**Kick-off: two-legged tower climbing robot**

Our group studies how machines can move about on steel towers. We need a small two-legged robot that climbs by stepping, for our own experiments. We'll build ten a year. Bought parts, material and shop time should stay under €450 each.

What it must do:
- Cross from level steel to an upright face, and climb 5 m up it.
- Hold on bare and galvanised steel (zinc up to 0.1 mm), and on paint up to 0.2 mm thick. The flats are 50 mm wide or more.
- Step at least 120 mm.
- Carry a 15 g steel item at the free foot.
- Work two hours a session, in dry air from 0 to 35 °C.

Limits:
- 270 g at most, without any supply lead.
- 220 x 85 x 95 mm at most, standing, to fit our carrying cases.
- A snagged leg must do no damage: count 0.56 N m at every joint.

Power and control:
- A 12 V, 50 W supply stands at the tower's base. Its lead weighs 14 g a metre. Energy may come from there or be carried along.
- It obeys our 433 MHz handset and a phone over Bluetooth.
- A fault in the controller must never release a foot.
- We always fit a safety line. Its fixing must bear 50 N.

Our workshop has lathes, milling machines, a sheet-metal bench, welding, filament and resin printers, a laser cutter and an electronics bench. Outside firms supply castings, mouldings, spun and pressed sheet, gears, springs, circuit boards and coatings in small lots.

Students will service these robots, so ordinary hand tools must be enough.

# The design

**What one foot must hold**

During a step one foot carries everything. The parts add up to about 210 g, but for loads I take heavier links: 98 g a leg and 46 g for the bridge, 242 g in all.

With feet 137.8 mm apart and the bridge level on a wall, the sole must resist a twist of 9.81 × (0.113 × 0.1378 + 0.046 × 0.0689) = 0.18 N m, payload included. Five metres of lead weigh 70 g and hang up to 75 mm to one side of the foot's axis with the bridge level. They add 0.05 N m, which makes 0.235 N m.

**A stiff bridge and four joints**

Each leg has a swivel along its own axis and a pitch joint at the bridge. A joint in the middle of the bridge would add reach, but also a fifth servo. The corner doesn't need it: one leg pitches 90° outward, the bridge stands up, and the free sole faces the wall. The pitch range is 45° inward and 135° outward. At 45° inward the ball passes the bridge's box with about 0.6 mm to spare.

The size limit would allow feet 165 mm apart. The twist with the lead would then be 0.28 N m, more than the 0.255 N m that the sole's rubber gives, as worked out below. I stay at 137.8 mm.

**Power from the ground**

Two magnets at 1.9 W use 7.6 Wh in two hours. At 150 Wh/kg that is 51 g of battery before a servo moves, and 293 g in all. So the robot takes a 12 V tether.

Switched permanent magnets would hold without power. Each needs a drive to release it, and two more 13 g servos bring the total to 268 g before any mechanism. Electromagnets win, at the price that a lost supply drops the robot onto its line.

**A foot that lies flat**

The magnet is a bought pot type, 20 × 15 mm, 25 g, with 88 N on thick bare steel. A 25 mm one of the same proportions weighs about 49 g, and two would bring the robot to 290 g.

An air gap ruins the pull: I estimate 23 to 41 N through 0.1 mm of coating. A recessed magnet wastes force, and a proud one lets the foot tip over its 10 mm radius. So the magnet floats. Its screw hangs on a silicone cushion with the pole 0.15 mm inside the sole. Switched on, it draws itself onto the steel and squeezes the cushion: 125 N/mm × 0.15 mm = 19 N, which presses an EPDM ring onto the surface.

The ring's mean radius is 19.2 mm. At a friction of 0.7 it resists 19 × 0.7 × 0.0192 = 0.255 N m of twist. Peeling on bare steel takes 88 × 0.0192 = 1.7 N m. The foot is 40.8 mm across, which suits a 50 mm flat.

A thermal cut-out in series with each coil opens at 77 °C, in case a magnet is left on in the air.

**The swivel bearing takes the tilt**

If the servo's output carried the leg, 0.56 N m over some 8 mm of support would put 70 N on each of its bearings. A 25 × 32 × 4 mm ball bearing round the servo's output takes the tilt instead, at about 20 N across its 28 mm ball circle, and adds no height. The horn lies loose in two forks and passes torque only: 560 / (2 × 13) = 22 N on each.

Printed seats creep, so each bearing ring has a machined seat, a shoulder and an aluminium clamp ring on four screws. The ball's halves stand 0.6 mm apart and never rub.

**Pitch between two arms**

A servo hung outside an arm would add its 15.1 mm of case behind the tabs, and the width would reach 89 mm. So it lies inside the leg's turret, with its horn let flush into the front arm. A small flanged bearing in the rear arm carries the other end. Each arm is 3.2 × 15 mm: 560 N mm / (3.2 × 15² / 6) = 4.7 MPa, slightly more beside the horn's recess.

**Four equal servos**

I rate a servo at half its stall torque. The standing pitch servo lifts 9.81 × (0.113 × 0.1324 + 0.046 × 0.0635) = 0.175 N m, and the lead adds 0.05. The standing swivel servo sees the 0.235 N m of twist. With the free leg stretched out in line with the bridge, I estimate about 0.27 N m with the lead. A cheap micro servo with 0.22 N m at stall would be rated at 0.11 and fails. The chosen 13 g servo stalls at 0.56 N m and is rated at 0.28. All four joints use it.

**Printed, then machined where it matters**

Even a €3,000 mould costs €300 a robot over ten robots, so the shells, frames and lids are filament prints. The bearing seats and what must line up with them are machined afterwards. Walls of the ball are 1.2 mm, floors are pierced and lids pocketed, to save mass.

Legs are ASA, because servos and magnets warm them. Frames and cover are PETG: I estimate 27 K of warming at the board posts, so 62 °C in 35 °C air, where PLA has softened. Clamp rings are laser-cut, the pivot spacers turned and the eye's bar cut from 1 mm steel sheet. The right turret has an open lid under a spun aluminium dome, which sheds heat.

**Boards that fail holding**

The left box holds the power board, the right one the control board with both radios. Each magnet's switch is biased on from 12 V, and only an active signal releases it. A reset or an open link leaves both magnets on.

Four stalled servos draw 4 × 1.6 A × 6 V = 38 W and the coils 4 W. That leaves 8 W for losses and logic.

**Wires across moving joints**

Eight wires leave each turret through a notch in its edge, arch behind the front arm, and enter the left box through its floor. The magnet's pair lies in a loose loop inside the ball for the half turn of the swivel. Every servo and magnet has its own plug, small enough for the 9 mm floor hole.

**Assembly and service**

1. Fit the magnet and set its 0.15 mm with the screw, at 0.5 mm a turn.
2. Build bearing, carrier and swivel servo as a cartridge. Press it into the foot, then add the upper shell, pitch servo and lid.
3. Push the eye's steel bar into the left frame from the joint. Bolt the two frames together on their locating cones, which shuts the bar in, then fit the boards.
4. Raise each leg between its arms, set 1.2 mm back because the spline reaches into the arm. Move it forward, fit the horn, slip in the 4.4 mm spacer and drive the pivot screw.
5. Plug in, close the cover, sweep the joints and tie the wires.

Every joint comes apart with screwdrivers, hex keys and side cutters for the cable ties. Changing a magnet means opening the leg.

**Check against the brief**

The model below has no answer yet to four needs, which hold up its release: grip in warmth and cold, the release interlock, thick paint and aim on narrow flats.

- Level to upright: met, 135° of outward pitch for the 90° needed.
- 5 m climb: servos met, 0.235 N m in a step against 0.28; stretched out, the estimated 0.27 leaves hardly any margin. Grip missed in warmth and cold. It is 0.255 N m at 19 N, which is less than the stretched pose asks, and warmth or cold may cut the cushion's force to about 13 N. The ring then gives 0.17 N m, less what the robot's own weight takes up, and the pole's friction must supply the rest. So the magnet's mounting must be reworked until the ring keeps 19 N from 0 to 35 °C. Even that passes 0.235 by under a tenth, on an assumed friction, so it also takes a grippier ring or a proven share from the pole. The stretched pose is barred on walls, except hanging straight down at the corner.
- Bare steel: met for peeling, 1.7 N m against about 0.44 in the worst pose. Above 19 × 0.0192 = 0.36 N m the foot leans on one edge of the ring, though the magnet still holds.
- Galvanised, 0.1 mm: to be tested; peeling starts at 0.44 N m at worst. Stretched straight out from a wall with all the lead, the robot asks about that much, so that pose is barred there. Whether the magnet still draws itself out through the zinc, against the cushion's rising 19 N, must be worked out first.
- Paint of 0.2 mm: missed. The pull falls to an estimated 7 to 16 N. Larger magnets would help, but 25 mm ones already mean 290 g. Question to the buyer: may the robot weigh more, or does it stay off such paint?
- 50 mm flats: width met, aim missed. The 40.8 mm foot fits with 4.6 mm a side, but stepping straight along one flat takes the swivel's whole 180°, with no travel left to correct the aim. So the swivel and its wire loop must be given more than 180°.
- Step: met, 137.8 mm for the 120 needed.
- Payload of 15 g: met while the robot stands on one foot, and included in the servo sums above. The item hangs on the free foot's magnet, so that foot can't take hold until it is put down. If the magnet reaches 77 °C in the air, its cut-out drops the item. So the item also hangs on a 120 mm cord from the kit, tied through the outer spare hole in that leg's rear arm. Round the foot's rim, the middle of the sole gets 99 mm from that hole at most. Someone has to untie the cord.
- Mass: met on estimate, 210 g, or 242 g with the heavier links, of 270 g; to be weighed.
- Size: met, about 192 × 74 × 82 mm within 220 × 85 × 95.
- Snagged joint, 0.56 N m: arms met at about 5 MPa, where PETG yields near 45 cold and bears well over 5 at 62 °C; forks, the bolted joint of the frames and printed layers to be tested. On zinc the standing foot may peel at 0.44 N m first, so the pitch servos need a torque limit there.
- Two hours, 0 to 35 °C: to be tested. Sunshine is not in my temperatures, and has to be added to the 62 °C before release.
- Supply: to be tested. With all servos stalled, 42 W leaves 8 W for the losses in converters and lead. Were the lead all copper, five metres would still lose 4 W at 4.2 A, and the servos' converter would need over 90%. So their rail needs a current limit that keeps the whole within 50 W.
- Handset and phone: receivers fitted, though the HC-05 doesn't serve iPhones; range to be tested. The buyer has to say whether Android will do; if not, a Bluetooth LE module must replace it.
- Controller fault: missed in one case. A reset, a dead controller or an open link leaves both magnets on, but a program that wrongly drives a release line still lets a foot go. The boards need an interlock outside the program, which frees a foot only while the operator's own signal asks for that foot and the other is proven to hold the tower, not a carried item.
- Safety line, 50 N: to be tested warm. A 4 × 1.6 mm bar of PETG across the eye's 3 mm would see 22 MPa, which leaves too little margin at 62 °C. So the bar is steel, 4 × 1 mm. Between the middles of its seats it bears 50 × 5.4 / 4 = 68 N mm, about 110 MPa with its edges rounded, where even soft steel yields at 140 or more. The PETG walls beside it see about 11 MPa. A lost supply drops the robot, so the kit holds a stretching leader, tied to the eye with thin braided cord. It gives 100 mm under 3 kg, about 300 N/m, and can give twice that. Robot, item and lead weigh 3.2 N, so a fall of 0.5 m ends in a catch of 3.2 + √(3.2² + 2 × 300 × 3.2 × 0.5) = 34 N. The line may have no more slack than that 0.5 m. Neither this leader nor the item's cord is in the model yet.
- Hand tools: met. A bare magnet would need a soldering iron for its cut-out, and a bare servo a crimping tool for its plug. So spares are stocked with cut-out, leads and crimped contacts already fitted. The supply pair is soldered to the power board and to its socket, whose holder doesn't pass the 9 mm floor hole. So a spare power board is stocked ready soldered in a left frame, with socket, eye bar and pivot bearing, and the frame is changed with it. A spare control board has its aerial on.
- €450: not costed; parts, material and shop time are still to be added up. Prints, hobby servos and catalogue bearings serve it.
- Ten a year: met, no piece needs a mould.

design.py (build123d, millimetres) builds the pieces and their assembly, and ends with product, the parts list, where each made piece names the folder of its shop programs. Its other words: bodies: what moves as one, the first standing still; joins: how the copies of a body hold; joints: a tree, each at 0 in the pose drawn; cables: drawn only; order: each copy with the way it comes from, and how far; show: about six seconds of the product at work; in_place: wound, tied or threaded where it sits; yearly: how many are made in a year; spec: the ratings, loads, sizes and flows of such a product; drives: what moves each axis; tools: tool points with their payload; balances: it walks, flies, swims or balances. Part 1 of 2:

FILE: design.py
"""Two-legged tower climbing robot: two ball legs with magnet feet on a rigid bridge, four micro servos."""

import math

from build123d import *


# Micro servo, Blue Bird BMS-125WV, 23 x 12 x 25.4. Heights count from the underside of its tabs toward the spline.
SERVO_L, SERVO_W = 23, 12
SERVO_OFFSET = 5.4  # shaft to the middle of the case
SERVO_BASE, SERVO_TOP, SERVO_BOSS = 15.1, 6.5, 10.3
SERVO_BOSS_D, SERVO_LOBE_W, SERVO_LOBE_R = 11.4, 5.4, 9
SERVO_TAB_L, SERVO_TAB_T, SERVO_HOLES = 32.4, 2.4, 28
SERVO_LEAD = 13  # the leads leave the shaft end of the case this far under the tabs
SERVO_PLAY = 0.6
SPLINE_D, SPLINE_ROOT, SPLINE_TEETH, SPLINE_TIP, SPLINE_GRIP = 4.8, 4.4, 25, 14.3, 2.6
HORN_L, HORN_HUB, HORN_ROOT, HORN_TIP, HORN_T = 32, 7, 6, 4, 1.5
HORN_FACE, HORN_WEB = 16.7, 1.4
HORN_SCREWS, HORN_HOLE_PITCH = 20.4, 1.9
HORN_PLAY = 0.3

# Tapping screws, 2 mm
TAP_D, TAP_PITCH, TAP_PILOT, TAP_CLEAR, TAP_HEAD = 2, 0.6, 1.6, 2.4, 5.2
TAP_SHORT, TAP_MEDIUM, TAP_LONG = 5, 6, 8
TAP_BOSS_D = 4.6
TAB_HEAD = 4.8  # the screws in a servo's tabs have a narrower flange, which clears its case
SUNK_HEAD, SUNK_SEAT = 3.8, 4  # countersunk head, and its countersink

LEAD_IN = 0.3  # chamfer at the mouths of seats and on spigots

# Axes
PITCH_X, PITCH_Z = 63.5, 66.5
LEG_X, LEG_Y = PITCH_X + SERVO_OFFSET, -2.5
SWIVEL_RANGE, PITCH_RANGE = [-90, 90], [-45, 135]

# Frames
FRAME_W, FRAME_H, ARM_T = 68, 15, 3.2
FRAME_Z = PITCH_Z - FRAME_H / 2
FRAME_TOP = FRAME_Z + FRAME_H
ARM_Y = FRAME_W / 2 - ARM_T
BOX_L, BOX_WALL, BOX_FLOOR = 25.6, 2, 1.2
BAY_X = BOX_L / 2
HORN_ARM_L, IDLE_ARM_L, ARM_END_R, ARM_END_CUT = 81.2, 70.5, 6, 4.6
HORN_RECESS_L = 34
HORN_PAD = 2.8  # bosses behind the horn screws
FLOOR_HOLE_D, FLOOR_HOLE_PITCH = 9, 22
IDLE_RECESS_D, IDLE_RECESS = 13, 0.4
IDLE_HOLES = (33, 53)
COVER_SCREW_Z = 70
BOLT_Y, BOLT_Z, BOLT_CLEAR, DRIVER_HOLE = 26, 65.5, 3.4, 6
NUT_AF, NUT_H = 5.5, 2.4
PEG_D, PEG_L, PEG_PITCH, PEG_PLAY = 4.4, 1, 32, 0.1  # cones that line the frames up
LINK_Y, LINK_NOTCH_W, LINK_NOTCH_H = 4.6, 15.6, 2.6
EYE_AT, EYE_W, EYE_BAR, EYE_BAR_L, EYE_BAR_T, EYE_WAY, EYE_WALL, EYE_SEAT, EYE_PLAY = (8, 17), 3, 4, 7.8, 1, 1.2, 2, 2.6, 0.2  # for the tether's tie and a safety line, about the middle of the left bay

# Cover
COVER_T, COVER_POCKET, COVER_RIM, COVER_RIM_H, COVER_PLAY = 2, 0.6, 1.2, 1.6, 0.2
COVER_LUG_W, COVER_LUG_T, COVER_LUG_H = 6, 5, 6.8
COVER_SEAM_W, COVER_SEAM = 2.4, 0.2

# Ball
BALL_R, BALL_Z, BALL_WALL, BALL_GAP = 27.2, 41.3, 1.2, 0.6
UPPER_Z, LOWER_Z = BALL_Z + BALL_GAP / 2, BALL_Z - BALL_GAP / 2

# Foot shell, the lower half of the ball
FOOT_R, FOOT_EDGE, FLARE_Z, NECK_R = 20.4, 0.9, 9.4, 12
FLARE_BLEND, BALL_BLEND = 2, 1
GRIP_R, GRIP_W, GRIP_T = 20.2, 2, 0.5  # thin rubber ring under the rim
BOWL_FLOOR_Z, FLARE_WALL = 18.6, 1.4
GUTTER_W = 1.2  # narrow wedges end in a flat this wide, which the nozzle can follow
RIB_R, RIB_W, RIB_Z = 14.4, 6, 15.6
LEAD_SLOT_W, LEAD_HOLE_R, LEAD_HOLE_D, LEAD_WINDOW_Z = 3.6, 16.6, 3, 26

# The magnet floats in the neck: its screw hangs on a rubber cushion, and a foam pad keeps the screw taut. The screw sets POLE_Z, 0.5 a turn.
# Switched on, the magnet draws itself out by POLE_Z and lies flat on the steel, and the cushion presses the grip ring down with 19 N
MAGNET_D, MAGNET_H, MAGNET_PLAY, MAGNET_LEAD_Z, POLE_Z = 20, 15, 0.6, 11, 0.15
FOAM_D, FOAM_BORE, FOAM_T, FOAM_SQUEEZE = 14, 6, 1.5, 0.45
WASHER_D, WASHER_BORE, WASHER_T, CUSHION_T, CUSHION_SQUEEZE = 7, 3.2, 0.5, 1.5, 0.04
MAGNET_TOP = POLE_Z + MAGNET_H
POCKET_Z, WASHER_Z = MAGNET_TOP + FOAM_T - FOAM_SQUEEZE, BOWL_FLOOR_Z + CUSHION_T - CUSHION_SQUEEZE
MAGNET_SCREW_L, PIVOT_SCREW_L = 10, 12
CUTOUT_Z, CUTOUT_L, CUTOUT_W, CUTOUT_T, CUTOUT_TABS = 5.6, 4.8, 2.8, 0.9, 8  # thermal cut-out on the magnet's side, inside the rib

# Swivel: a 6705 ball bearing, 25 x 32 x 4, between the foot shell and a carrier for the servo; the horn passes torque only
RACE_BORE, RACE_D, RACE_W, RACE_Z, RACE_SPLIT_D, RACE_SHIELD_D = 25, 32, 4, 27.7, 27.2, 30
RACE_TOP = RACE_Z + RACE_W
RACE_SEAT_D, SPIGOT_D = RACE_D - 0.04, RACE_BORE + 0.02  # both are machined after printing, to a light press
SEAT_STOCK, SPIGOT_STOCK = 0.04, 0.1  # a side: foot shell and carrier are printed so much fuller, and the pockets that stay as printed allow for it
RACE_SHOULDER, RACE_WALL, RACE_BOSS_D = 0.8, 1.8, 5.6
RACE_NIP = 0.1  # each ring stands this much proud of its seat; its clamp ring dishes like a disc spring until the ears seat, and then presses with about 150 N
RACE_SEAT_TOP, SPIGOT_Z = RACE_TOP - RACE_NIP, RACE_Z + RACE_NIP
CLAMP_T, CLAMP_W, CLAMP_EAR_R, CLAMP_SCREWS = 1.5, 3, 3.2, 4
OUTER_CLAMP_R, OUTER_SCREW_R = 16.1, 19  # the middle of the band, and the screws
INNER_CLAMP_R, INNER_SCREW_R = 12.5, 9.3
SPIGOT_WALL, SPIGOT_POCKET_W, SPIGOT_POCKET = 2, 7, 4.4
SWIVEL_Z, CARRIER_R, CARRIER_WALL = 40.5, 10.8, 1.6  # the swivel servo hangs shaft down, with the underside of its tabs at SWIVEL_Z
FORK_R, FORK_W, FORK_PLAY, FORK_SLOT_W = 10, 8, 0.1, 5.4  # two forks take the ends of the horn, which comes down through grooves in the bearing's seat
FORK_Z, FORK_TOP, FORK_L = SWIVEL_Z - HORN_FACE - HORN_PLAY, SWIVEL_Z - HORN_FACE + HORN_T + FORK_PLAY, HORN_L + 2 * HORN_PLAY
SHELL_SCREW_PITCH = (8.4, 20.4)
CLAMP_PILOT, TAB_PILOT = TAP_MEDIUM - CLAMP_T + 0.6, TAP_MEDIUM - SERVO_TAB_T + 1

# Upper shell
TURRET_R, TURRET_Z, TURRET_WALL = 21.4, 73.6, 1.6
FLAT_Y = FRAME_W / 2 + LEG_Y - HORN_FACE
PAD_L, PAD_T = 33.6, 1.6
LEDGE_Z = PITCH_Z - (SERVO_W + SERVO_PLAY) / 2
SHELL_FLOOR, TAB_BOSS_D, TAB_BOSS_H = 1.2, 5, 6.6
SHELL_RIB_T, SHELL_RIB_Z, RISER_R, RISER_D = 1.2, 49, 19, 4
VENT_D, VENT_PITCH = 12, (23, 31)  # holes in the floor, which save weight and let the servos' warm air reach the seam
STUB_D, STUB_Y = 12, 26
INSERT_D, INSERT_L = 4, 4
NOTCH_W, NOTCH_H = 11, 2.6
NOTCH_ANGLE = {-1: 34, 1: 3}  # wire notch, from the bridge toward the back, on the left and right leg
CAP_SCREW_Z = 70
CAP_SCREW_ANGLES = {-1: (180, 0), 1: (0, 65)}

# Idle pivot: F683 flanged ball bearing, 3 x 7 x 3
BEARING_BORE, BEARING_D, BEARING_W, FLANGE_D, FLANGE_T, INNER_RING_D = 3, 7, 3, 8.1, 0.8, 4.2
SEAT_D = BEARING_D - 0.04  # reamed, a press fit
BEARING_Y = ARM_Y + IDLE_RECESS - FLANGE_T
SPACER_D, SPACER_BORE, SPACER_NOSE_D, SPACER_NOSE, SPACER_CHAMFER = 7.5, 3.2, 4.8, 0.4, 0.3
SPACER_L = BEARING_Y - STUB_Y

# Caps and dome
CAP_R, CAP_T, CAP_RIM, CAP_RIM_H, CAP_PLAY = 22, 2, 1.2, 0.8, 0.2
CAP_LUG_W, CAP_LUG_T, CAP_LUG_H = 6, 4.6, 6.4
CAP_POCKET_D, CAP_POCKET, DOME_CAP_T = 29, 1, 1.2
DOME_R, DOME_T, DOME_CROWN_R, DOME_RISE, DOME_SKIRT = 22.5, 0.4, 20.4, 6.6, 1

# Boards, each about the middle of its bay
BOARD_W, BOARD_T, BOARD_Z, BOARD_END = 20.4, 1.2, 62.8, 29.5
BOARD_TOP = BOARD_Z + BOARD_T
BOARD_NOTCH_Y, BOARD_NOTCH_X = 21.4, 6.2
WIRE_BAY_W, WIRE_BAY_Y = 9.2, -16.5
POWER_SCREWS = [(-7.4, -18.6), (7.4, -18.6), (-7.2, 26.5)]
CONTROL_SCREWS = [(7.5, 3), (7.2, 26.5), (-7.7, 18)]
CONTROL_RESTS = [(7.6, -16), (-8.2, -6.5)]
PLUG_PITCH, SOCKET_ENDS, SOCKET_W, SOCKET_H, PLUG_TOP, SOCKET_HOLE = 1.25, 3, 3.2, 4.2, 5.7, 0.5  # Molex PicoBlade
SOCKET_SHIFT = 0.45  # its body stands off the row of pins
SPOX_PITCH, SPOX_L, SPOX_W, SPOX_H, SPOX_TAILS = 1.5, 6, 3.6, 4.7, 4.6  # Molex Pico-SPOX
LINK_WAYS, SERVO_WAYS, MAGNET_WAYS = 11, 3, 2
LEG_SOCKET_Y = {-1: -12.8, 1: -6.4}
SERVO_SOCKET_X, MAGNET_SOCKET_X = {"pitch": -6.4, "swivel": 0.4}, 6.9
LINK_SOCKET_X = 7.4
SUPPLY_PADS = [(-1.6, FLOOR_HOLE_PITCH), (1.6, FLOOR_HOLE_PITCH)]
WIRE_HOLE = 1
BLUETOOTH_AT, BLUETOOTH_L, BLUETOOTH_W = (0.4, -15.6), 27, 13
RADIO_AT, RADIO_L, RADIO_H, RADIO_PINS, RADIO_PITCH = (-0.8, 22.4), 14, 9, 4, 2.54
AERIAL_PAD = (1.6, 25.2)

# Supply socket: a JST VH header, whose plug latches, in a clear holder under the left box; the mouth looks to the back
SUPPLY_AT = (-18, -29, 49.4)  # between its pins, on the back of its wafer
VH_PITCH, VH_L, VH_ABOVE, VH_BELOW, VH_WAFER, VH_POST, VH_POST_L, VH_TAIL = 3.96, 7.86, 4.8, 2, 3.2, 1.14, 10.9, 2.4  # its tails are clipped
VH_LOCK_W, VH_LOCK_T, VH_LOCK_L, VH_BARB = 5.46, 1, 9.4, 0.7
HOLDER_W, HOLDER_NOSE, HOLDER_CUT, HOLDER_ROUND, HOLDER_WALL, HOLDER_PLAY = 10, 4, 2.6, 2, 1, 0.2
HOLDER_SCREWS = [(SUPPLY_AT[0] + k * 2.7, SUPPLY_AT[1] + VH_WAFER - TAP_BOSS_D / 2) for k in (-1, 1)]

# Harness
WIRE_D, SUPPLY_WIRE_D, COIL_LEAD_D, SLEEVE_D, BUNDLE_D, LEAD_PITCH = 1, 1.3, 0.6, 1.6, 3.6, 1.1
TIE_W, TIE_T, TIE_HEAD, TIE_HEAD_H = 2.2, 0.8, 4.6, 3.8
ARM_TIE_X, AERIAL_TIE_X = BOX_L + 1.6, 38
BUNDLE_Y, BUNDLE_Z = ARM_T / 2 - FRAME_W / 2, FRAME_Z - BUNDLE_D / 2
PAIR_Y, PAIR_Z = 0.6, -2.4  # the supply pair in the arm tie, from the middle of the bundle

BASE = (Align.CENTER, Align.CENTER, Align.MIN)
HANG = (Align.CENTER, Align.CENTER, Align.MAX)


def level(z):
    return Plane.XY.offset(z)


def wall_at(y):
    """An upright plane at y with x to the right and z up; it looks toward -y."""
    return Plane.XZ.offset(-y)


def ball_radius(z, r=BALL_R):
    return math.sqrt(r**2 - (z - BALL_Z) ** 2)


def ball_rise(radius, r=BALL_R):
    return math.sqrt(r**2 - radius**2)


def horn_outline(play=0.0, length=HORN_L):
    """The two-arm horn seen along its shaft."""
    tip_x, tip_r, root = (length - HORN_TIP) / 2 - play, HORN_TIP / 2 + play, HORN_ROOT / 2 + play
    with BuildSketch() as outline:
        Polygon((tip_x, tip_r), (0, root), (-tip_x, tip_r), (-tip_x, -tip_r), (0, -root), (tip_x, -tip_r), align=None)
        with Locations((tip_x, 0), (-tip_x, 0)):
            Circle(tip_r)
        Circle(HORN_HUB / 2 + play)
    return outline.sketch


def spline_outline():
    corners = [Vector((SPLINE_ROOT if k % 2 else SPLINE_D) / 2, 0).rotate(Axis.Z, 180 * k / SPLINE_TEETH) for k in range(2 * SPLINE_TEETH)]
    with BuildSketch() as outline:
        Polygon(*[(c.X, c.Y) for c in corners], align=None)
    return outline.sketch


def arm_outline(length):
    """Side of an arm: its end is round above and cut at 45 degrees below."""
    with BuildSketch() as outline:
        Polygon((BOX_L - BOX_WALL, 0), (length - ARM_END_CUT, 0), (length, ARM_END_CUT), (length, FRAME_H), (BOX_L - BOX_WALL, FRAME_H), align=None)
        fillet(outline.vertices().group_by(Axis.X)[-1], ARM_END_R)
    return outline.sketch


def frame(side):
    """Half of the bridge: an open box for a board, with a horn arm in front and an idle arm behind. side: -1 left, 1 right."""
    axis_z = FRAME_H / 2
    posts = [(BAY_X + side * x, y) for x, y in (POWER_SCREWS if side < 0 else CONTROL_SCREWS)]
    rests = [(BAY_X + x, y) for x, y in CONTROL_RESTS] if side > 0 else []
    bolts = [(y, BOLT_Z - FRAME_Z) for y in (-BOLT_Y, BOLT_Y)]
    with BuildPart() as part:
        with Locations((BAY_X, 0)):
            Box(BOX_L, FRAME_W, FRAME_H, align=BASE)
        chamfer(part.edges().filter_by(Axis.Z).group_by(Axis.X)[0], 0.4)
        extrude(wall_at(-ARM_Y) * arm_outline(HORN_ARM_L), ARM_T, dir=(0, -1, 0))
        extrude(wall_at(ARM_Y) * arm_outline(IDLE_ARM_L), ARM_T, dir=(0, 1, 0))
        with BuildSketch(level(BOX_FLOOR)), Locations((BAY_X, 0)):
            RectangleRounded(BOX_L - 2 * BOX_WALL, 2 * ARM_Y, 0.6)
        extrude(amount=FRAME_H, mode=Mode.SUBTRACT)
        with BuildSketch(), Locations((BAY_X, 0)), GridLocations(0, FLOOR_HOLE_PITCH, 1, 3):
            Circle(FLOOR_HOLE_D / 2)
        extrude(amount=BOX_FLOOR, mode=Mode.SUBTRACT)

        # Horn recess, hub hole and the two screws
        with BuildSketch(wall_at(-ARM_Y)), Locations((PITCH_X, axis_z)), GridLocations(HORN_SCREWS, 0, 2, 1):
            Circle(TAB_BOSS_D / 2)
        extrude(amount=-HORN_PAD)
        extrude(wall_at(-FRAME_W / 2) * Pos(PITCH_X, axis_z) * horn_outline(HORN_PLAY, HORN_RECESS_L), HORN_T, dir=(0, 1, 0), mode=Mode.SUBTRACT)
        with BuildSketch(wall_at(-FRAME_W / 2)), Locations((PITCH_X, axis_z)):
            Circle(HORN_HUB / 2 + HORN_PLAY)
            with GridLocations(HORN_SCREWS, 0, 2, 1):
                Circle(TAP_PILOT / 2)
        extrude(amount=-ARM_T - HORN_PAD, mode=Mode.SUBTRACT)

        # Idle arm: ring recess, seat of the F683 bearing, two spare holes
        with BuildSketch(wall_at(ARM_Y)), Locations((PITCH_X, axis_z)):
            Circle(IDLE_RECESS_D / 2)
        extrude(amount=-IDLE_RECESS, mode=Mode.SUBTRACT)
        with BuildSketch(wall_at(ARM_Y)):
            with Locations((PITCH_X, axis_z)):
                Circle(SEAT_D / 2)
            with Locations(*[(x, axis_z) for x in IDLE_HOLES]):
                Circle(TAP_PILOT / 2)
        extrude(amount=-ARM_T, mode=Mode.SUBTRACT)
        with Locations(wall_at(ARM_Y + IDLE_RECESS)), Locations((PITCH_X, axis_z)):
            Cone(SEAT_D / 2, SEAT_D / 2 + LEAD_IN, LEAD_IN, align=HANG, mode=Mode.SUBTRACT)

        # Cover screws
        with BuildSketch(wall_at(0)), Locations((BAY_X, COVER_SCREW_Z - FRAME_Z)):
            Circle(TAP_CLEAR / 2)
        extrude(amount=FRAME_W / 2, both=True, mode=Mode.SUBTRACT)

        # Board posts
        with BuildSketch(), Locations(*posts, *rests):
            Circle(TAP_BOSS_D / 2)
        extrude(amount=BOARD_Z - FRAME_Z)
        with BuildSketch(), Locations(*posts):
            Circle(TAP_PILOT / 2)
        extrude(amount=BOARD_Z - FRAME_Z, mode=Mode.SUBTRACT)

        # Tether eye, a tunnel in a block that stands against the middle wall and on which the power board also rests, and the screw holes of the socket holder
        if side < 0:
            eye_x, eye_y = BAY_X - EYE_AT[0], EYE_AT[1]
            with Locations((0, eye_y)):
                Box(eye_x + EYE_W / 2 + EYE_SEAT, EYE_BAR + 2 * (EYE_WAY + EYE_WALL), BOARD_Z - FRAME_Z, align=(Align.MIN, Align.CENTER, Align.MIN))
            with BuildSketch(Plane.YZ.offset(eye_x)), Locations((eye_y, 0)):
                RectangleRounded(EYE_BAR + 2 * EYE_WAY, 2 * (BOX_FLOOR + EYE_BAR_T + EYE_WAY), EYE_WAY)
            extrude(amount=EYE_W / 2, both=True, mode=Mode.SUBTRACT)
            with Locations((0, eye_y, BOX_FLOOR)):  # slot for the steel bar, open at the joint of the frames
                Box(EYE_BAR_L + EYE_PLAY, EYE_BAR, EYE_BAR_T, align=(Align.MIN, Align.CENTER, Align.MIN), mode=Mode.SUBTRACT)
            with BuildSketch(), Locations(*[(-x, y) for x, y in HOLDER_SCREWS]):
                Circle(TAP_CLEAR / 2)
            extrude(amount=BOX_FLOOR, mode=Mode.SUBTRACT)

        # Locating cones on the left, their sockets on the right
        with BuildSketch(Plane.YZ), Locations((0, BOLT_Z - FRAME_Z)), GridLocations(PEG_PITCH, 0, 2, 1):
            Circle(PEG_D / 2 + (PEG_PLAY if side > 0 else 0))
        if side < 0:
            extrude(amount=-PEG_L, taper=45)
        else:
            extrude(amount=PEG_L + PEG_PLAY, taper=45, mode=Mode.SUBTRACT)

        # Joining bolts: nut traps on the left, driver holes on the right
        if side < 0:
            with Locations(*[(BOX_WALL + NUT_H / 2, y, 0) for y, _ in bolts]):
                Box(NUT_H, NUT_AF + 2.8, BOLT_Z - FRAME_Z + 2, align=BASE)
            with BuildSketch(Plane.YZ.offset(BOX_WALL)), Locations(*bolts):
                RegularPolygon((NUT_AF + 0.2) / 2, 6, major_radius=False, rotation=30)
                Rectangle(NUT_AF + 0.2, 4, align=(Align.CENTER, Align.MIN))
            extrude(amount=NUT_H, mode=Mode.SUBTRACT)
        else:
            with BuildSketch(Plane.YZ.offset(BOX_L)), Locations(*bolts):
                Circle(DRIVER_HOLE / 2)
            extrude(amount=-BOX_WALL, mode=Mode.SUBTRACT)
        with BuildSketch(Plane.YZ):
            with Locations(*bolts):
                Circle(BOLT_CLEAR / 2)
            with Locations((LINK_Y, FRAME_H)):
                RectangleRounded(LINK_NOTCH_W, 2 * LINK_NOTCH_H, 1)
        extrude(amount=BOX_WALL, mode=Mode.SUBTRACT)
        if side < 0:
            mirror(about=Plane.YZ, mode=Mode.REPLACE)
    return part.part


def make_left_frame():
    return frame(-1)


def make_right_frame():
    return frame(1)


def make_cover():
    """One lid over both boxes; z = 0 lies on the frames."""
    rim_l, rim_w = BOX_L - 2 * BOX_WALL - 2 * COVER_PLAY, 2 * ARM_Y - 2 * COVER_PLAY
    with BuildPart() as part:
        with BuildSketch():
            RectangleRounded(2 * BOX_L, FRAME_W, 0.6)
            with GridLocations(0, FRAME_W, 1, 2):
                Rectangle(0.8, 0.8, rotation=45, mode=Mode.SUBTRACT)
        extrude(amount=COVER_T)
        chamfer(part.edges().group_by(Axis.Z)[-1], 0.3)
        with Locations((0, 0, COVER_T)):
            Box(COVER_SEAM_W, FRAME_W, COVER_SEAM, align=HANG, mode=Mode.SUBTRACT)

        # Rims that locate it in the boxes, with room for the link whichever way round it lies
        with BuildSketch(), GridLocations(BOX_L, 0, 2, 1):
            RectangleRounded(rim_l, rim_w, 1)
        extrude(amount=-COVER_RIM_H)
        chamfer(part.edges().group_by(Axis.Z)[0], LEAD_IN)
        with BuildSketch(level(COVER_POCKET)), GridLocations(BOX_L, 0, 2, 1):
            Rectangle(rim_l - 2 * COVER_RIM, rim_w - 2 * COVER_RIM)
        extrude(amount=-COVER_POCKET - COVER_RIM_H, mode=Mode.SUBTRACT)
        Box(BOX_L, 2 * LINK_Y + LINK_NOTCH_W, COVER_RIM_H, align=HANG, mode=Mode.SUBTRACT)

        # Screw lugs
        with Locations((0, 0, COVER_POCKET)), GridLocations(BOX_L, rim_w - COVER_LUG_T, 2, 2):
            Box(COVER_LUG_W, COVER_LUG_T, COVER_LUG_H + COVER_POCKET, align=HANG)
        chamfer(part.edges().group_by(Axis.Z)[0], 0.5)
        with BuildSketch(wall_at(0)), Locations((0, COVER_SCREW_Z - FRAME_TOP)), GridLocations(BOX_L, 0, 2, 1):
            Circle(TAP_PILOT / 2)
        extrude(amount=ARM_Y, both=True, mode=Mode.SUBTRACT)
    return part.part


def clamp_screws(radius):
    return [Rot(0, 0, 360 * (k + 0.5) / CLAMP_SCREWS) * Pos(radius, 0) for k in range(CLAMP_SCREWS)]


def make_foot_shell():
    """Bowl, neck and foot about the swivel axis; z = 0 is the climbing surface, +x the side of the lead rib."""
    inner_r, neck_top = BALL_R - BALL_WALL, BALL_Z - ball_rise(NECK_R)
    seat_r, shoulder_r, room_r = RACE_SEAT_D / 2, RACE_D / 2 - RACE_SHOULDER, RACE_D / 2 + 0.2
    pocket_r, slope = (MAGNET_D + MAGNET_PLAY) / 2 + SEAT_STOCK, math.atan2(FLARE_Z - FOOT_EDGE, FOOT_R - NECK_R)
    hollow_z = FLARE_Z - FLARE_WALL / math.cos(slope) + (NECK_R - pocket_r) * math.tan(slope)
    gutter_z, buttress_z = (BALL_Z - ball_rise(r + GUTTER_W, inner_r) for r in (RACE_D / 2 + RACE_WALL, OUTER_SCREW_R + RACE_BOSS_D / 2))
    with BuildPart() as part:
        with BuildSketch(Plane.XZ) as section:
            with BuildLine():
                Polyline((0, BOWL_FLOOR_Z), (0, GRIP_T), (FOOT_R, GRIP_T), (FOOT_R, FOOT_EDGE), (NECK_R, FLARE_Z), (NECK_R, neck_top))
                RadiusArc((NECK_R, neck_top), (ball_radius(LOWER_Z), LOWER_Z), -BALL_R)
                Line((ball_radius(LOWER_Z), LOWER_Z), (ball_radius(LOWER_Z, inner_r), LOWER_Z))
                RadiusArc((ball_radius(LOWER_Z, inner_r), LOWER_Z), (ball_radius(BOWL_FLOOR_Z, inner_r), BOWL_FLOOR_Z), inner_r)
                Line((ball_radius(BOWL_FLOOR_Z, inner_r), BOWL_FLOOR_Z), (0, BOWL_FLOOR_Z))
            make_face()
            fillet(section.vertices().sort_by_distance((NECK_R, FLARE_Z))[0], FLARE_BLEND)
            fillet(section.vertices().sort_by_distance((NECK_R, neck_top))[0], BALL_BLEND)
        revolve(axis=Axis.Z)

        # Seat of the 6705 bearing's outer ring, with the bosses of its clamp ring, and the forks that the swivel horn drives
        with BuildPart():
            with BuildSketch(level(BOWL_FLOOR_Z)) as seat:
                Circle(RACE_D / 2 + RACE_WALL)
                with Locations(*clamp_screws(0)):
                    SlotCenterToCenter(2 * OUTER_SCREW_R, RACE_BOSS_D)
                fillet([corner for corner in seat.vertices() if Vector(corner).length < OUTER_SCREW_R and abs(corner.Y) > CLAMP_W], 1)
            extrude(amount=RACE_SEAT_TOP - BOWL_FLOOR_Z)
            with Locations((0, 0, BOWL_FLOOR_Z)):
                Cylinder(BALL_R, gutter_z - BOWL_FLOOR_Z, align=BASE)
                with Locations(*clamp_screws(OUTER_SCREW_R)):
                    Box(BALL_R / 2, RACE_BOSS_D, buttress_z - BOWL_FLOOR_Z, align=BASE)
            with BuildSketch(Plane.XZ):
                Polygon((0, BOWL_FLOOR_Z), (room_r, BOWL_FLOOR_Z), (room_r, RACE_Z - 2.4), (shoulder_r, RACE_Z - 1.4), (shoulder_r, RACE_Z), (seat_r, RACE_Z),
                        (seat_r, RACE_SEAT_TOP - LEAD_IN), (seat_r + LEAD_IN, RACE_SEAT_TOP), (0, RACE_SEAT_TOP), align=None)
            revolve(axis=Axis.Z, mode=Mode.SUBTRACT)
            with BuildSketch(level(BOWL_FLOOR_Z)):
                Rectangle(FORK_W, RACE_D + RACE_WALL)
                Rectangle(FORK_W, 2 * FORK_R, mode=Mode.SUBTRACT)
            extrude(amount=FORK_TOP - BOWL_FLOOR_Z)
            with BuildSketch(level(FORK_TOP)):
                Rectangle(FORK_W, RACE_D + RACE_WALL)
                Circle(shoulder_r, mode=Mode.SUBTRACT)
            extrude(amount=RACE_Z - FORK_TOP)
            with BuildSketch(level(FORK_TOP)):
                RectangleRounded(FORK_SLOT_W, FORK_L + 2 * (LEAD_IN + FORK_PLAY), 2)
            extrude(amount=BALL_R, mode=Mode.SUBTRACT)
            Box(BALL_R, LEAD_SLOT_W, LEAD_WINDOW_Z, align=(Align.MIN, Align.CENTER, Align.MIN), mode=Mode.SUBTRACT)
            with Locations((0, 0, BALL_Z)):
                Sphere(BALL_R - BALL_WALL / 2, mode=Mode.INTERSECT)
        with Locations((0, 0, RACE_SEAT_TOP)), Locations(*clamp_screws(OUTER_SCREW_R)):
            Hole(TAP_PILOT / 2, CLAMP_PILOT)
        pocket = Rot(0, 0, 90) * horn_outline(FORK_PLAY, FORK_L)
        extrude(level(FORK_Z) * pocket, FORK_TOP - FORK_Z, dir=(0, 0, 1), mode=Mode.SUBTRACT)
        extrude(level(FORK_TOP - LEAD_IN) * pocket, LEAD_IN, dir=(0, 0, 1), taper=-45, mode=Mode.SUBTRACT)

        # Rib on the neck, with room for the thermal cut-out and the way for the magnet's leads
        with BuildSketch(level(GRIP_T)), Locations((RIB_R, 0)):
            RectangleRounded(RIB_R - MAGNET_D / 2 + 2, RIB_W, 1, align=(Align.MAX, Align.CENTER))
        extrude(amount=RIB_Z - GRIP_T)
        Box(RIB_R - 1.6, LEAD_SLOT_W, MAGNET_LEAD_Z, align=(Align.MIN, Align.CENTER, Align.MIN), mode=Mode.SUBTRACT)
        with Locations((0, 0, MAGNET_LEAD_Z - 1.5)):
            Box(RIB_R, LEAD_SLOT_W, 4.4, align=(Align.MIN, Align.CENTER, Align.MIN), mode=Mode.SUBTRACT)
        with Locations((LEAD_HOLE_R, 0, RIB_Z + 1)):
            Cylinder(LEAD_HOLE_D / 2, 8, align=BASE, mode=Mode.SUBTRACT)

        # The flare is hollow, and leads into the pocket for the 20 x 15 magnet and its pad; above it, the M3 screw hole
        with Locations((0, 0, GRIP_T)):
            Cone(GRIP_R - GRIP_W - 0.2, pocket_r, hollow_z - GRIP_T, align=BASE, mode=Mode.SUBTRACT)
        Cylinder(pocket_r, POCKET_Z, align=BASE, mode=Mode.SUBTRACT)
        Cylinder(BOLT_CLEAR / 2, BOWL_FLOOR_Z, align=BASE, mode=Mode.SUBTRACT)
    return part.part


def flat_ring(d, bore, thickness):
    with BuildPart() as part:
        with BuildSketch():
            Circle(d / 2)
            Circle(bore / 2, mode=Mode.SUBTRACT)
        extrude(amount=thickness)
    return part.part


def make_grip_ring():
    """Self-adhesive EPDM of 50 Shore A. It keeps the standing foot from spinning, and is the edge on which the foot leans; being thin, it hardly gives."""
    return flat_ring(2 * GRIP_R, 2 * (GRIP_R - GRIP_W), GRIP_T)


def make_magnet_pad():
    """Soft silicone sponge, stuck on the magnet's back, at its free thickness. It presses with 4 N, so the magnet neither rattles nor turns"""
    return flat_ring(FOAM_D, FOAM_BORE, FOAM_T)


def clamp_outline(band_r, screw_r):
    """A narrow band with an ear for each screw."""
    with BuildSketch() as outline:
        Circle(band_r + CLAMP_W / 2)
        Circle(band_r - CLAMP_W / 2, mode=Mode.SUBTRACT)
        with Locations(*clamp_screws(screw_r)):
            Circle(CLAMP_EAR_R)
        fillet([corner for corner in outline.vertices() if abs(corner.Y) > CLAMP_W], 1)
    return outline.sketch


def clamp_ring(band_r, screw_r):
    """Bears all round on one ring of the swivel bearing, with its face z = 0"""
    with BuildPart() as part:
        extrude(clamp_outline(band_r, screw_r), CLAMP_T)
        with Locations((0, 0, CLAMP_T)), Locations(*clamp_screws(screw_r)):
            CounterSinkHole(TAP_CLEAR / 2, SUNK_SEAT / 2, CLAMP_T, 90)
    return part.part


def make_outer_clamp_ring():
    return clamp_ring(OUTER_CLAMP_R, OUTER_SCREW_R)


def make_inner_clamp_ring():
    return clamp_ring(INNER_CLAMP_R, INNER_SCREW_R)


def make_swivel_carrier():
    """Holds the swivel servo over the bearing's inner ring, and bears the upper shell. In the foot shell's coordinates"""
    spigot_r, shoulder_r, collar_z = SPIGOT_D / 2, RACE_BORE / 2 + RACE_SHOULDER, SWIVEL_Z - SERVO_TOP + 0.4
    play = SERVO_PLAY + 2 * SPIGOT_STOCK
    body_z, tab_z, seat_w = SWIVEL_Z - SERVO_TOP, SWIVEL_Z - SERVO_TAB_T, SERVO_W + play
    with BuildPart() as part:
        # Spigot and shoulder for the 6705 bearing
        with BuildSketch(Plane.XZ):
            Polygon((0, SPIGOT_Z), (spigot_r - LEAD_IN, SPIGOT_Z), (spigot_r, SPIGOT_Z + LEAD_IN), (spigot_r, RACE_TOP), (shoulder_r, RACE_TOP), (shoulder_r, collar_z),
                    (CARRIER_R, collar_z + shoulder_r - CARRIER_R), (CARRIER_R, UPPER_Z), (0, UPPER_Z), align=None)
        revolve(axis=Axis.Z)

        # Body round the servo, with the bosses of the upper shell's screws
        with BuildSketch(level(body_z)):
            with Locations((-SERVO_OFFSET, 0)):
                RectangleRounded(SERVO_TAB_L + SERVO_PLAY, seat_w + 2 * CARRIER_WALL, 1)
            with GridLocations(*SHELL_SCREW_PITCH, 2, 2):
                Circle(TAP_BOSS_D / 2)
        extrude(amount=UPPER_Z - body_z)

        # Room for the servo's tabs, case and gear head
        with Locations((-SERVO_OFFSET, 0, UPPER_Z)):
            Box(2 * SERVO_TAB_L, seat_w, UPPER_Z - tab_z, align=HANG, mode=Mode.SUBTRACT)
            Box(SERVO_L + play, seat_w, UPPER_Z - body_z + SERVO_PLAY / 2, align=HANG, mode=Mode.SUBTRACT)
        with BuildSketch(level(tab_z)), Locations((-SERVO_OFFSET, 0)):
            Rectangle(SERVO_L + play + 2 * LEAD_IN, seat_w)
        with BuildSketch(level(tab_z - LEAD_IN)), Locations((-SERVO_OFFSET, 0)):
            Rectangle(SERVO_L + play, seat_w)
        loft(mode=Mode.SUBTRACT)
        with BuildSketch(level(body_z)):
            Circle((SERVO_BOSS_D + play) / 2)
            with Locations((-SERVO_LOBE_R / 2, 0)):
                SlotOverall(SERVO_LOBE_R + play, SERVO_LOBE_W + play)
        extrude(amount=-body_z, mode=Mode.SUBTRACT)

        # The spigot is pocketed between its screws
        with BuildSketch(level(SPIGOT_Z)) as pockets:
            Rectangle(RACE_BORE, SPIGOT_POCKET_W)
            Rectangle(SPIGOT_POCKET_W, RACE_BORE)
            Circle(RACE_BORE / 2 - SPIGOT_WALL, mode=Mode.INTERSECT)
            fillet(pockets.vertices(), 1)
        extrude(amount=SPIGOT_POCKET, mode=Mode.SUBTRACT)

        # Pilot holes
        with BuildSketch(level(SPIGOT_Z)), Locations(*clamp_screws(INNER_SCREW_R)):
            Circle(TAP_PILOT / 2)
        extrude(amount=CLAMP_PILOT, mode=Mode.SUBTRACT)
        with Locations((-SERVO_OFFSET, 0, tab_z)), GridLocations(SERVO_HOLES, 0, 2, 1):
            Hole(TAP_PILOT / 2, TAB_PILOT)
        with Locations((0, 0, UPPER_Z)), GridLocations(*SHELL_SCREW_PITCH, 2, 2):
            Hole(TAP_PILOT / 2, TAP_MEDIUM)
    return part.part


def notch_heading(side):
    return 90 + side * (90 - NOTCH_ANGLE[side])


def cap_screws(side):
    """The seats of a cap's two screws, on the outside of the turret."""
    return [Rot(0, 0, angle) * Pos(TURRET_R, 0, CAP_SCREW_Z) * Rot(0, 90, 0) for angle in CAP_SCREW_ANGLES[side]]


def turret_outline(play):
    """The turret's inside seen from above, less play."""
    with BuildSketch() as outline:
        Circle(TURRET_R - TURRET_WALL - play)
        with Locations((0, PAD_T - FLAT_Y + play)):
            Rectangle(2 * TURRET_R, TURRET_R, align=(Align.CENTER, Align.MAX), mode=Mode.SUBTRACT)
    return outline.sketch


def upper_shell(side):
    """Dome of the ball and turret about the swivel axis; z = 0 is the climbing surface. side: -1 left, 1 right."""
    inner_r, bore_r = BALL_R - BALL_WALL, TURRET_R - TURRET_WALL
    crease_z, bore_z = BALL_Z + ball_rise(TURRET_R), BALL_Z + ball_rise(bore_r, inner_r)
    floor_z, window_w = UPPER_Z + SHELL_FLOOR, SERVO_W + SERVO_PLAY
    with BuildPart() as part:
        with BuildSketch(Plane.XZ):
            with BuildLine():
                Line((0, UPPER_Z), (ball_radius(UPPER_Z), UPPER_Z))
                RadiusArc((ball_radius(UPPER_Z), UPPER_Z), (ball_radius(LEDGE_Z), LEDGE_Z), -BALL_R)
                Polyline((ball_radius(LEDGE_Z), LEDGE_Z), (0, LEDGE_Z), (0, UPPER_Z))
            make_face()
        revolve(axis=Axis.Z)

        # Turret with the servo's flat, and the idle stub
        with BuildSketch(level(crease_z - 3)):
            Circle(TURRET_R)
            with Locations((0, -FLAT_Y)):
                Rectangle(2 * TURRET_R, TURRET_R, align=(Align.CENTER, Align.MAX), mode=Mode.SUBTRACT)
                Rectangle(PAD_L, PAD_T, align=(Align.CENTER, Align.MIN))
        extrude(amount=TURRET_Z - crease_z + 3)
        with BuildSketch(wall_at(STUB_Y - LEG_Y)), Locations((-side * SERVO_OFFSET, PITCH_Z)):
            Circle(STUB_D / 2)
        extrude(amount=STUB_Y - LEG_Y)
        chamfer(part.edges().group_by(Axis.Y)[-1], 0.4)

        # The room inside; under the flat it closes at 45 degrees
        with BuildPart(mode=Mode.SUBTRACT):
            with BuildSketch(Plane.XZ):
                with BuildLine():
                    Polyline((bore_r, bore_z), (bore_r, TURRET_Z), (0, TURRET_Z), (0, floor_z), (ball_radius(floor_z, inner_r), floor_z))
                    RadiusArc((ball_radius(floor_z, inner_r), floor_z), (bore_r, bore_z), -inner_r)
                make_face()
            revolve(axis=Axis.Z)
            front, slope_z = PAD_T - FLAT_Y, LEDGE_Z - 1
            with BuildSketch(Plane.YZ):
                Polygon((front, TURRET_Z), (-BALL_R, TURRET_Z), (-BALL_R, slope_z - BALL_R - front), (front, slope_z), align=None)
            extrude(amount=BALL_R, both=True, mode=Mode.SUBTRACT)
            boss_y = TAB_BOSS_H - FLAT_Y
            for hand in (-1, 1):
                with BuildSketch(Plane.YZ.offset(hand * (SERVO_L + SERVO_PLAY) / 2)):
                    Polygon((boss_y, PITCH_Z + 3), (-BALL_R, PITCH_Z + 3), (-BALL_R, PITCH_Z - 2 - BALL_R - boss_y), (boss_y, PITCH_Z - 2), align=None)
                extrude(amount=hand * BALL_R, dir=(1, 0, 0), mode=Mode.SUBTRACT)

            # Ribs that carry the floor
            with BuildSketch(level(UPPER_Z)):
                Rectangle(SHELL_RIB_T, 2 * BALL_R)
                with GridLocations(0, window_w + SHELL_RIB_T, 1, 2):
                    Rectangle(2 * BALL_R, SHELL_RIB_T)
            extrude(amount=SHELL_RIB_Z - UPPER_Z, mode=Mode.SUBTRACT)

        # Window for the swivel servo and its screws' heads, holes for the carrier's screws, for the magnet's leads and for air
        with BuildSketch(level(UPPER_Z)), Locations((-side * SERVO_OFFSET, 0)):
            Rectangle(SERVO_HOLES + TAP_HEAD + 2 * SERVO_PLAY, window_w)
        extrude(amount=SHELL_RIB_Z - UPPER_Z, mode=Mode.SUBTRACT)
        with BuildSketch(level(UPPER_Z)), Locations((-side * SERVO_OFFSET, 0)):
            Rectangle(SERVO_HOLES + TAP_HEAD + 2 * (SERVO_PLAY + LEAD_IN), window_w + 2 * LEAD_IN)
        extrude(amount=LEAD_IN, taper=45, mode=Mode.SUBTRACT)
        with BuildSketch(level(UPPER_Z)):
            with GridLocations(*SHELL_SCREW_PITCH, 2, 2):
                Circle(TAP_CLEAR / 2)
            with Locations((side * RISER_R, 0)):
                Circle(RISER_D / 2)
            with GridLocations(*VENT_PITCH, 2, 2):
                Circle(VENT_D / 2)
        extrude(amount=SHELL_FLOOR, mode=Mode.SUBTRACT)

        # Notch and screw holes of the pitch servo
        with Locations((0, -FLAT_Y, LEDGE_Z)):
            Box(SERVO_L + SERVO_PLAY, 2 * TAB_BOSS_H, TURRET_Z - LEDGE_Z, align=BASE, mode=Mode.SUBTRACT)
        with BuildSketch(wall_at(-FLAT_Y)), Locations((0, PITCH_Z)), GridLocations(SERVO_HOLES, 0, 2, 1):
            Circle(TAP_PILOT / 2)
        extrude(amount=-TAB_BOSS_H, mode=Mode.SUBTRACT)

        # Hole for the M3 insert and the tip of the pivot screw
        with Locations(Plane((-side * SERVO_OFFSET, STUB_Y - LEG_Y, PITCH_Z), z_dir=(0, 1, 0))):
            CounterSinkHole(INSERT_D / 2, INSERT_D / 2 + LEAD_IN, INSERT_L + 1.6, 90)

        # Wire notch and the cap's screw holes
        with BuildSketch(Plane.YZ.rotated((0, 0, notch_heading(side))).offset(bore_r - 2)), Locations((0, TURRET_Z)):
            RectangleRounded(NOTCH_W, 2 * NOTCH_H, 0.8)
        extrude(amount=TURRET_WALL + 3, mode=Mode.SUBTRACT)
        with Locations(*cap_screws(side)):
            Hole(TAP_CLEAR / 2, TURRET_WALL + 1)
    return part.part


def make_left_upper_shell():
    return upper_shell(-1)


def make_right_upper_shell():
    return upper_shell(1)


def cap_rim(side):
    """The rim that centres a cap in its turret, open at the wire notch."""
    with BuildSketch() as rim:
        add(turret_outline(CAP_PLAY))
        add(turret_outline(CAP_PLAY + CAP_RIM), mode=Mode.SUBTRACT)
        with PolarLocations(TURRET_R - TURRET_WALL, 1, notch_heading(side)):
            Rectangle(8, NOTCH_W, mode=Mode.SUBTRACT)
    return rim.sketch


def lid(side, radius, thickness, pocket):
    """Flat lid of a turret, pocketed from below; z = 0 lies on the turret."""
    with BuildPart() as part:
        Cylinder(radius, thickness, align=BASE)
        chamfer(part.edges().group_by(Axis.Z)[-1], 0.3)
        extrude(cap_rim(side), CAP_RIM_H, dir=(0, 0, -1))
        with BuildSketch():
            Circle(CAP_POCKET_D / 2)
            add(turret_outline(CAP_PLAY + CAP_RIM), mode=Mode.INTERSECT)
        extrude(amount=pocket, mode=Mode.SUBTRACT)

        # Screw lugs
        with BuildSketch():
            with Locations(*[Rot(0, 0, angle) for angle in CAP_SCREW_ANGLES[side]]):
                Rectangle(TURRET_R, CAP_LUG_W, align=(Align.MIN, Align.CENTER))
            Circle(TURRET_R - TURRET_WALL - CAP_PLAY, mode=Mode.INTERSECT)
            Circle(TURRET_R - TURRET_WALL - CAP_LUG_T, mode=Mode.SUBTRACT)
        extrude(amount=-CAP_LUG_H)
        chamfer(part.edges().group_by(Axis.Z)[0], 0.5)
        with Locations((0, 0, -TURRET_Z)), Locations(*cap_screws(side)):
            Hole(TAP_PILOT / 2, TURRET_WALL + CAP_LUG_T + 1)
    return part.part


def make_cap():
    return lid(-1, CAP_R, CAP_T, CAP_POCKET)


def make_dome_cap():
    # Thin lid of the right turret, on which the dome is glued; it is open in the middle, so that the dome sheds the servo's heat
    return lid(1, TURRET_R, DOME_CAP_T, DOME_CAP_T)

def dome_inside():
    """Inside of the dome from its apex: crown, flat glue land, rounded skirt. It opens toward +z."""
    crown = (DOME_CROWN_R**2 + DOME_RISE**2) / (2 * DOME_RISE)
    rim = DOME_R - DOME_T
    with BuildLine() as inside:
        RadiusArc((0, 0), (DOME_CROWN_R, DOME_RISE), -crown)
        Polyline((DOME_CROWN_R, DOME_RISE), (rim, DOME_RISE), (rim, DOME_RISE + DOME_SKIRT))
        fillet(inside.vertices().sort_by_distance((DOME_CROWN_R, DOME_RISE))[0], 1)
        fillet(inside.vertices().sort_by_distance((rim, DOME_RISE))[0], 0.6)
    return inside.wire()


def make_dome():
    crown = (DOME_CROWN_R**2 + DOME_RISE**2) / (2 * DOME_RISE)
    land_z = DOME_RISE - DOME_T
    knee = math.sqrt((crown + DOME_T) ** 2 - (crown - land_z) ** 2)
    with BuildPart() as part:
        with BuildSketch(Plane.XZ):
            with BuildLine() as outside:
                RadiusArc((0, -DOME_T), (knee, land_z), -crown - DOME_T)
                Polyline((knee, land_z), (DOME_R, land_z), (DOME_R, DOME_RISE + DOME_SKIRT))
                fillet(outside.vertices().sort_by_distance((knee, land_z))[0], 1 - DOME_T)
                fillet(outside.vertices().sort_by_distance((DOME_R, land_z))[0], 0.6 + DOME_T)
                Line((DOME_R, DOME_RISE + DOME_SKIRT), (DOME_R - DOME_T, DOME_RISE + DOME_SKIRT))
                add(dome_inside())
                Line((0, 0), (0, -DOME_T))
            make_face()
        revolve(axis=Axis.Z)
    return part.part


def make_pivot_spacer():
    """Between the stub (z = 0) and the bearing; its nose touches the inner ring only."""
    shoulder = SPACER_L - SPACER_NOSE
    with BuildPart() as part:
        Cylinder(SPACER_D / 2, shoulder, align=BASE)
        chamfer(part.edges().filter_by(GeomType.CIRCLE), SPACER_CHAMFER)
        Cylinder(SPACER_NOSE_D / 2, SPACER_L, align=BASE)
        Cylinder(SPACER_BORE / 2, SPACER_L, align=BASE, mode=Mode.SUBTRACT)
    return part.part


def make_eye_bar():
    """Steel bar across the tether eye. It lies on the left box's floor, and the right frame shuts it in; its long edges are rounded, to spare the line."""
    with BuildPart() as part:
        Box(EYE_BAR_L, EYE_BAR, EYE_BAR_T, align=BASE)
        fillet(part.edges().filter_by(Axis.X), 0.4)
    return part.part


def make_socket_holder():
    """Carries the supply socket under the left box, on two screws. About SUPPLY_AT."""
    bottom, top, stem_top = -VH_BELOW - VH_LOCK_T - VH_BARB, VH_ABOVE + HOLDER_WALL, FRAME_Z - SUPPLY_AT[2]
    screws = [(x - SUPPLY_AT[0], y - SUPPLY_AT[1]) for x, y in HOLDER_SCREWS]
    joint_x = VH_PITCH / 2 + HOLDER_WALL
    with BuildPart() as part:
        with BuildSketch(Plane.YZ):
            Polygon((VH_WAFER, bottom), (VH_WAFER, top), (-HOLDER_NOSE, top), (-HOLDER_NOSE, bottom + HOLDER_CUT), (HOLDER_CUT - HOLDER_NOSE, bottom), align=None)
        extrude(amount=HOLDER_W / 2, both=True)
        fillet(part.edges().filter_by(lambda edge: edge.center().Y < VH_WAFER - 1), HOLDER_ROUND)
        with BuildSketch(level(top - HOLDER_ROUND)), Locations((0, screws[0][1])):
            RectangleRounded(HOLDER_W, TAP_BOSS_D, 1)
        extrude(amount=stem_top - top + HOLDER_ROUND)

        # Seat of the JST VH header, open at its lock
        with BuildSketch(wall_at(VH_WAFER)):
            with Locations((0, (VH_ABOVE - VH_BELOW) / 2)):
                Rectangle(VH_L + HOLDER_PLAY, VH_ABOVE + VH_BELOW + HOLDER_PLAY)
            Rectangle(VH_LOCK_W + HOLDER_PLAY, -bottom, align=(Align.CENTER, Align.MAX))
        extrude(amount=VH_WAFER, mode=Mode.SUBTRACT)

        # Room for the soldered tails, and the leads' way in from the left
        with BuildSketch(wall_at(0)):
            Polygon((-joint_x, -1), (joint_x, -1), (joint_x, 2), (-joint_x, VH_ABOVE - 0.6), align=None)
        extrude(amount=HOLDER_NOSE - HOLDER_WALL, mode=Mode.SUBTRACT)
        with Locations((-joint_x, 0, 1.2)):
            Box(HOLDER_W, HOLDER_NOSE, top - 1.2, align=(Align.MAX, Align.MAX, Align.MIN), mode=Mode.SUBTRACT)
        with Locations((0, 0, stem_top)), Locations(*screws):
            Hole(TAP_PILOT / 2, stem_top - VH_ABOVE)
    return part.part


def row(count, pitch):
    return [(k - (count - 1) / 2) * pitch for k in range(count)]


def link_pins(side):
    return [(-side * LINK_SOCKET_X, LINK_Y + step) for step in row(LINK_WAYS, PLUG_PITCH)]


def servo_pins(side, joint):
    return [(SERVO_SOCKET_X[joint] + step, LEG_SOCKET_Y[side]) for step in row(SERVO_WAYS, SPOX_PITCH)]


def magnet_pins(side):
    return [(MAGNET_SOCKET_X + step, LEG_SOCKET_Y[side]) for step in row(MAGNET_WAYS, PLUG_PITCH)]


def radio_pins():
    return [(RADIO_AT[0] + step, RADIO_AT[1]) for step in row(RADIO_PINS, RADIO_PITCH)]


def power_board_outline():
    half, bay = BOARD_W / 2, WIRE_BAY_W / 2
    with BuildSketch() as outline:
        Polygon((-half, -BOARD_NOTCH_Y), (-bay, -BOARD_NOTCH_Y), (-bay, WIRE_BAY_Y), (bay, WIRE_BAY_Y), (bay, -BOARD_NOTCH_Y), (half, -BOARD_NOTCH_Y),
                (half, BOARD_NOTCH_Y), (BOARD_NOTCH_X, BOARD_NOTCH_Y), (BOARD_NOTCH_X, BOARD_END), (-half, BOARD_END), align=None)
        fillet(outline.vertices(), 1)
    return outline.sketch


def control_board_outline():
    half, notch = BOARD_W / 2, BOARD_NOTCH_X + 1.6
    with BuildSketch() as outline:
        Polygon((-notch, -BOARD_END), (half, -BOARD_END), (half, BOARD_END), (-notch, BOARD_END), (-notch, BOARD_NOTCH_Y), (-half, BOARD_NOTCH_Y),
                (-half, -BOARD_NOTCH_Y), (-notch, -BOARD_NOTCH_Y), align=None)
        fillet(outline.vertices(), 1)
    return outline.sketch


def make_power_board():
    with BuildPart() as part:
        extrude(power_board_outline(), BOARD_T)
        with BuildSketch():
            with Locations(*POWER_SCREWS):
                Circle(TAP_CLEAR / 2)
            with Locations(*SUPPLY_PADS):
                Circle(WIRE_HOLE / 2)
            with Locations(*link_pins(-1), *magnet_pins(-1), *magnet_pins(1)):
                Circle(SOCKET_HOLE / 2)
        extrude(amount=BOARD_T, mode=Mode.SUBTRACT)
    return part.part


def make_control_board():
    with BuildPart() as part:
        extrude(control_board_outline(), BOARD_T)
        with BuildSketch():
            with Locations(*CONTROL_SCREWS):
                Circle(TAP_CLEAR / 2)
            with Locations(AERIAL_PAD, *radio_pins()):
                Circle(WIRE_HOLE / 2)
            with Locations(*link_pins(1)):
                Circle(SOCKET_HOLE / 2)
        extrude(amount=BOARD_T, mode=Mode.SUBTRACT)
    return part.part


# Bought parts


def make_servo_case():
    """About its shaft, z = 0 under the tabs; the long side of the case lies toward +x."""
    with BuildPart() as part:
        with BuildSketch(level(-SERVO_BASE)), Locations((SERVO_OFFSET, 0)):
            RectangleRounded(SERVO_L, SERVO_W, 0.8)
        extrude(amount=SERVO_BASE + SERVO_TOP)
        with BuildSketch(), Locations((SERVO_OFFSET, 0)):
            RectangleRounded(SERVO_TAB_L, SERVO_W, 0.6)
            with GridLocations(SERVO_HOLES, 0, 2, 1):
                Circle(1.1, mode=Mode.SUBTRACT)
            with GridLocations(SERVO_TAB_L - 1.4, 0, 2, 1):
                Rectangle(1.4, 1, mode=Mode.SUBTRACT)
        extrude(amount=SERVO_TAB_T)
        with BuildSketch(level(SERVO_TOP)):
            Circle(SERVO_BOSS_D / 2)
            with Locations((SERVO_LOBE_R / 2, 0)):
                SlotOverall(SERVO_LOBE_R, SERVO_LOBE_W)
        extrude(amount=SERVO_BOSS - SERVO_TOP)
        chamfer(part.edges().group_by(Axis.Z)[-1], 0.4)
        with Locations((0, 0, SERVO_TAB_T)):
            Cylinder(SPLINE_D / 2 + 0.03, SERVO_BOSS, align=BASE, mode=Mode.SUBTRACT)
        with Locations((0, 0, SERVO_TOP)):
            Cylinder(4.6, 2, align=BASE, mode=Mode.SUBTRACT)
    return part.part


def make_servo_output():
    with BuildPart() as part:
        with Locations((0, 0, SERVO_TAB_T + 0.05)):
            Cylinder(SPLINE_D / 2, SPLINE_TIP - SPLINE_GRIP - SERVO_TAB_T - 0.05, align=BASE)
        with Locations((0, 0, SERVO_TOP + 0.05)):
            Cylinder(4.5, 1.9, align=BASE)
        extrude(level(SPLINE_TIP) * spline_outline(), SPLINE_GRIP, dir=(0, 0, -1))
        with Locations((0, 0, SPLINE_TIP)):
            Hole(1.25, 5)
    return part.part


def make_servo_horn():
    """In the servo's coordinates, its arms along x."""
    hub_z = SPLINE_TIP - SPLINE_GRIP
    with BuildPart() as part:
        extrude(level(HORN_FACE) * horn_outline(), HORN_T, dir=(0, 0, -1))
        with Locations((0, 0, hub_z)):
            Cylinder(HORN_HUB / 2, HORN_FACE - hub_z, align=BASE)
        extrude(level(hub_z) * spline_outline(), SPLINE_GRIP, dir=(0, 0, 1), mode=Mode.SUBTRACT)
        with Locations((0, 0, HORN_FACE)):
            CounterBoreHole(1.4, 2.6, HORN_FACE - SPLINE_TIP - HORN_WEB)
            with GridLocations(HORN_SCREWS, 0, 2, 1):
                Hole(1.1)
            with Locations(*[(hand * (HORN_SCREWS / 2 + k * HORN_HOLE_PITCH), 0) for hand in (-1, 1) for k in (-3, -2, -1, 1, 2)]):
                Hole(0.5)
    return part.part


def make_electromagnet():
    """Pot magnet, 20 x 15: the ground pole face on z = 0, the potted coil a little behind it, M3 in the back."""
    with BuildPart() as part:
        Cylinder(MAGNET_D / 2, MAGNET_H, align=BASE)
        chamfer(part.edges().filter_by(GeomType.CIRCLE), 0.3)
        with BuildSketch():
            Circle(8.4)
            Circle(4, mode=Mode.SUBTRACT)
        extrude(amount=0.3, mode=Mode.SUBTRACT)
        with Locations((0, 0, MAGNET_H)):
            Hole(1.5, 7)
    return part.part


def make_thermal_cutout():
    """Miniature bimetal breaker with its two tabs clipped, bedded in thermal glue on the magnet's side; the glue also seals its tabs. In the magnet's coordinates."""
    with BuildPart() as part:
        with Locations((MAGNET_D / 2, 0, CUTOUT_Z)):
            Box(2 * CUTOUT_T, CUTOUT_W, CUTOUT_L)
        with Locations((MAGNET_D / 2 + CUTOUT_T - 0.1, 0, CUTOUT_Z)):
            Box(0.2, CUTOUT_W - 0.8, CUTOUT_TABS)
        Cylinder(MAGNET_D / 2, MAGNET_H, align=BASE, mode=Mode.SUBTRACT)
    return part.part


def make_magnet_cushion():
    """Silicone washer of 60 Shore A, about 125 N/mm."""
    return flat_ring(WASHER_D, WASHER_BORE, CUSHION_T)


def make_magnet_washer():
    """ISO 7089 M3"""
    return flat_ring(WASHER_D, WASHER_BORE, WASHER_T)


def cross_recess(top, span, depth):
    with BuildPart() as recess:
        with Locations((0, 0, top)):
            Box(span, span / 4, depth, align=HANG)
            Box(span / 4, span, depth, align=HANG)
            Cone(span / 6, span / 2 + 0.1, depth, align=HANG, mode=Mode.INTERSECT)
    return recess.part


def make_tapping_screw(length, flange_d=TAP_HEAD):
    """Pan head with a flange and a cross recess."""
    with BuildPart() as part:
        Cylinder(1.9, 1.7, align=BASE)
        fillet(part.edges().group_by(Axis.Z)[-1], 0.9)
        Cylinder(flange_d / 2, 0.4, align=BASE)
        add(cross_recess(1.7, 2.3, 1.1), mode=Mode.SUBTRACT)
        Cylinder(TAP_D / 2, length, align=HANG)
        chamfer(part.edges().group_by(Axis.Z)[0], 0.6)
    return part.part


def make_countersunk_screw(length):
    """Tapping screw with a cross recess; the top of its head lies on z = 0."""
    with BuildPart() as part:
        Cone(TAP_D / 2, SUNK_HEAD / 2, (SUNK_HEAD - TAP_D) / 2, align=HANG)
        Cylinder(TAP_D / 2, length, align=HANG)
        chamfer(part.edges().group_by(Axis.Z)[0], 0.6)
        add(cross_recess(0, 2, 0.9), mode=Mode.SUBTRACT)
    return part.part


def make_pan_screw(d, length, head_d, head_h):
    with BuildPart() as part:
        Cylinder(head_d / 2, head_h, align=BASE)
        fillet(part.edges().group_by(Axis.Z)[-1], head_h / 2)
        add(cross_recess(head_h, d + 0.1, 0.6 * head_h), mode=Mode.SUBTRACT)
        Cylinder(d / 2, length, align=HANG)
        chamfer(part.edges().group_by(Axis.Z)[0], 0.3)
    return part.part
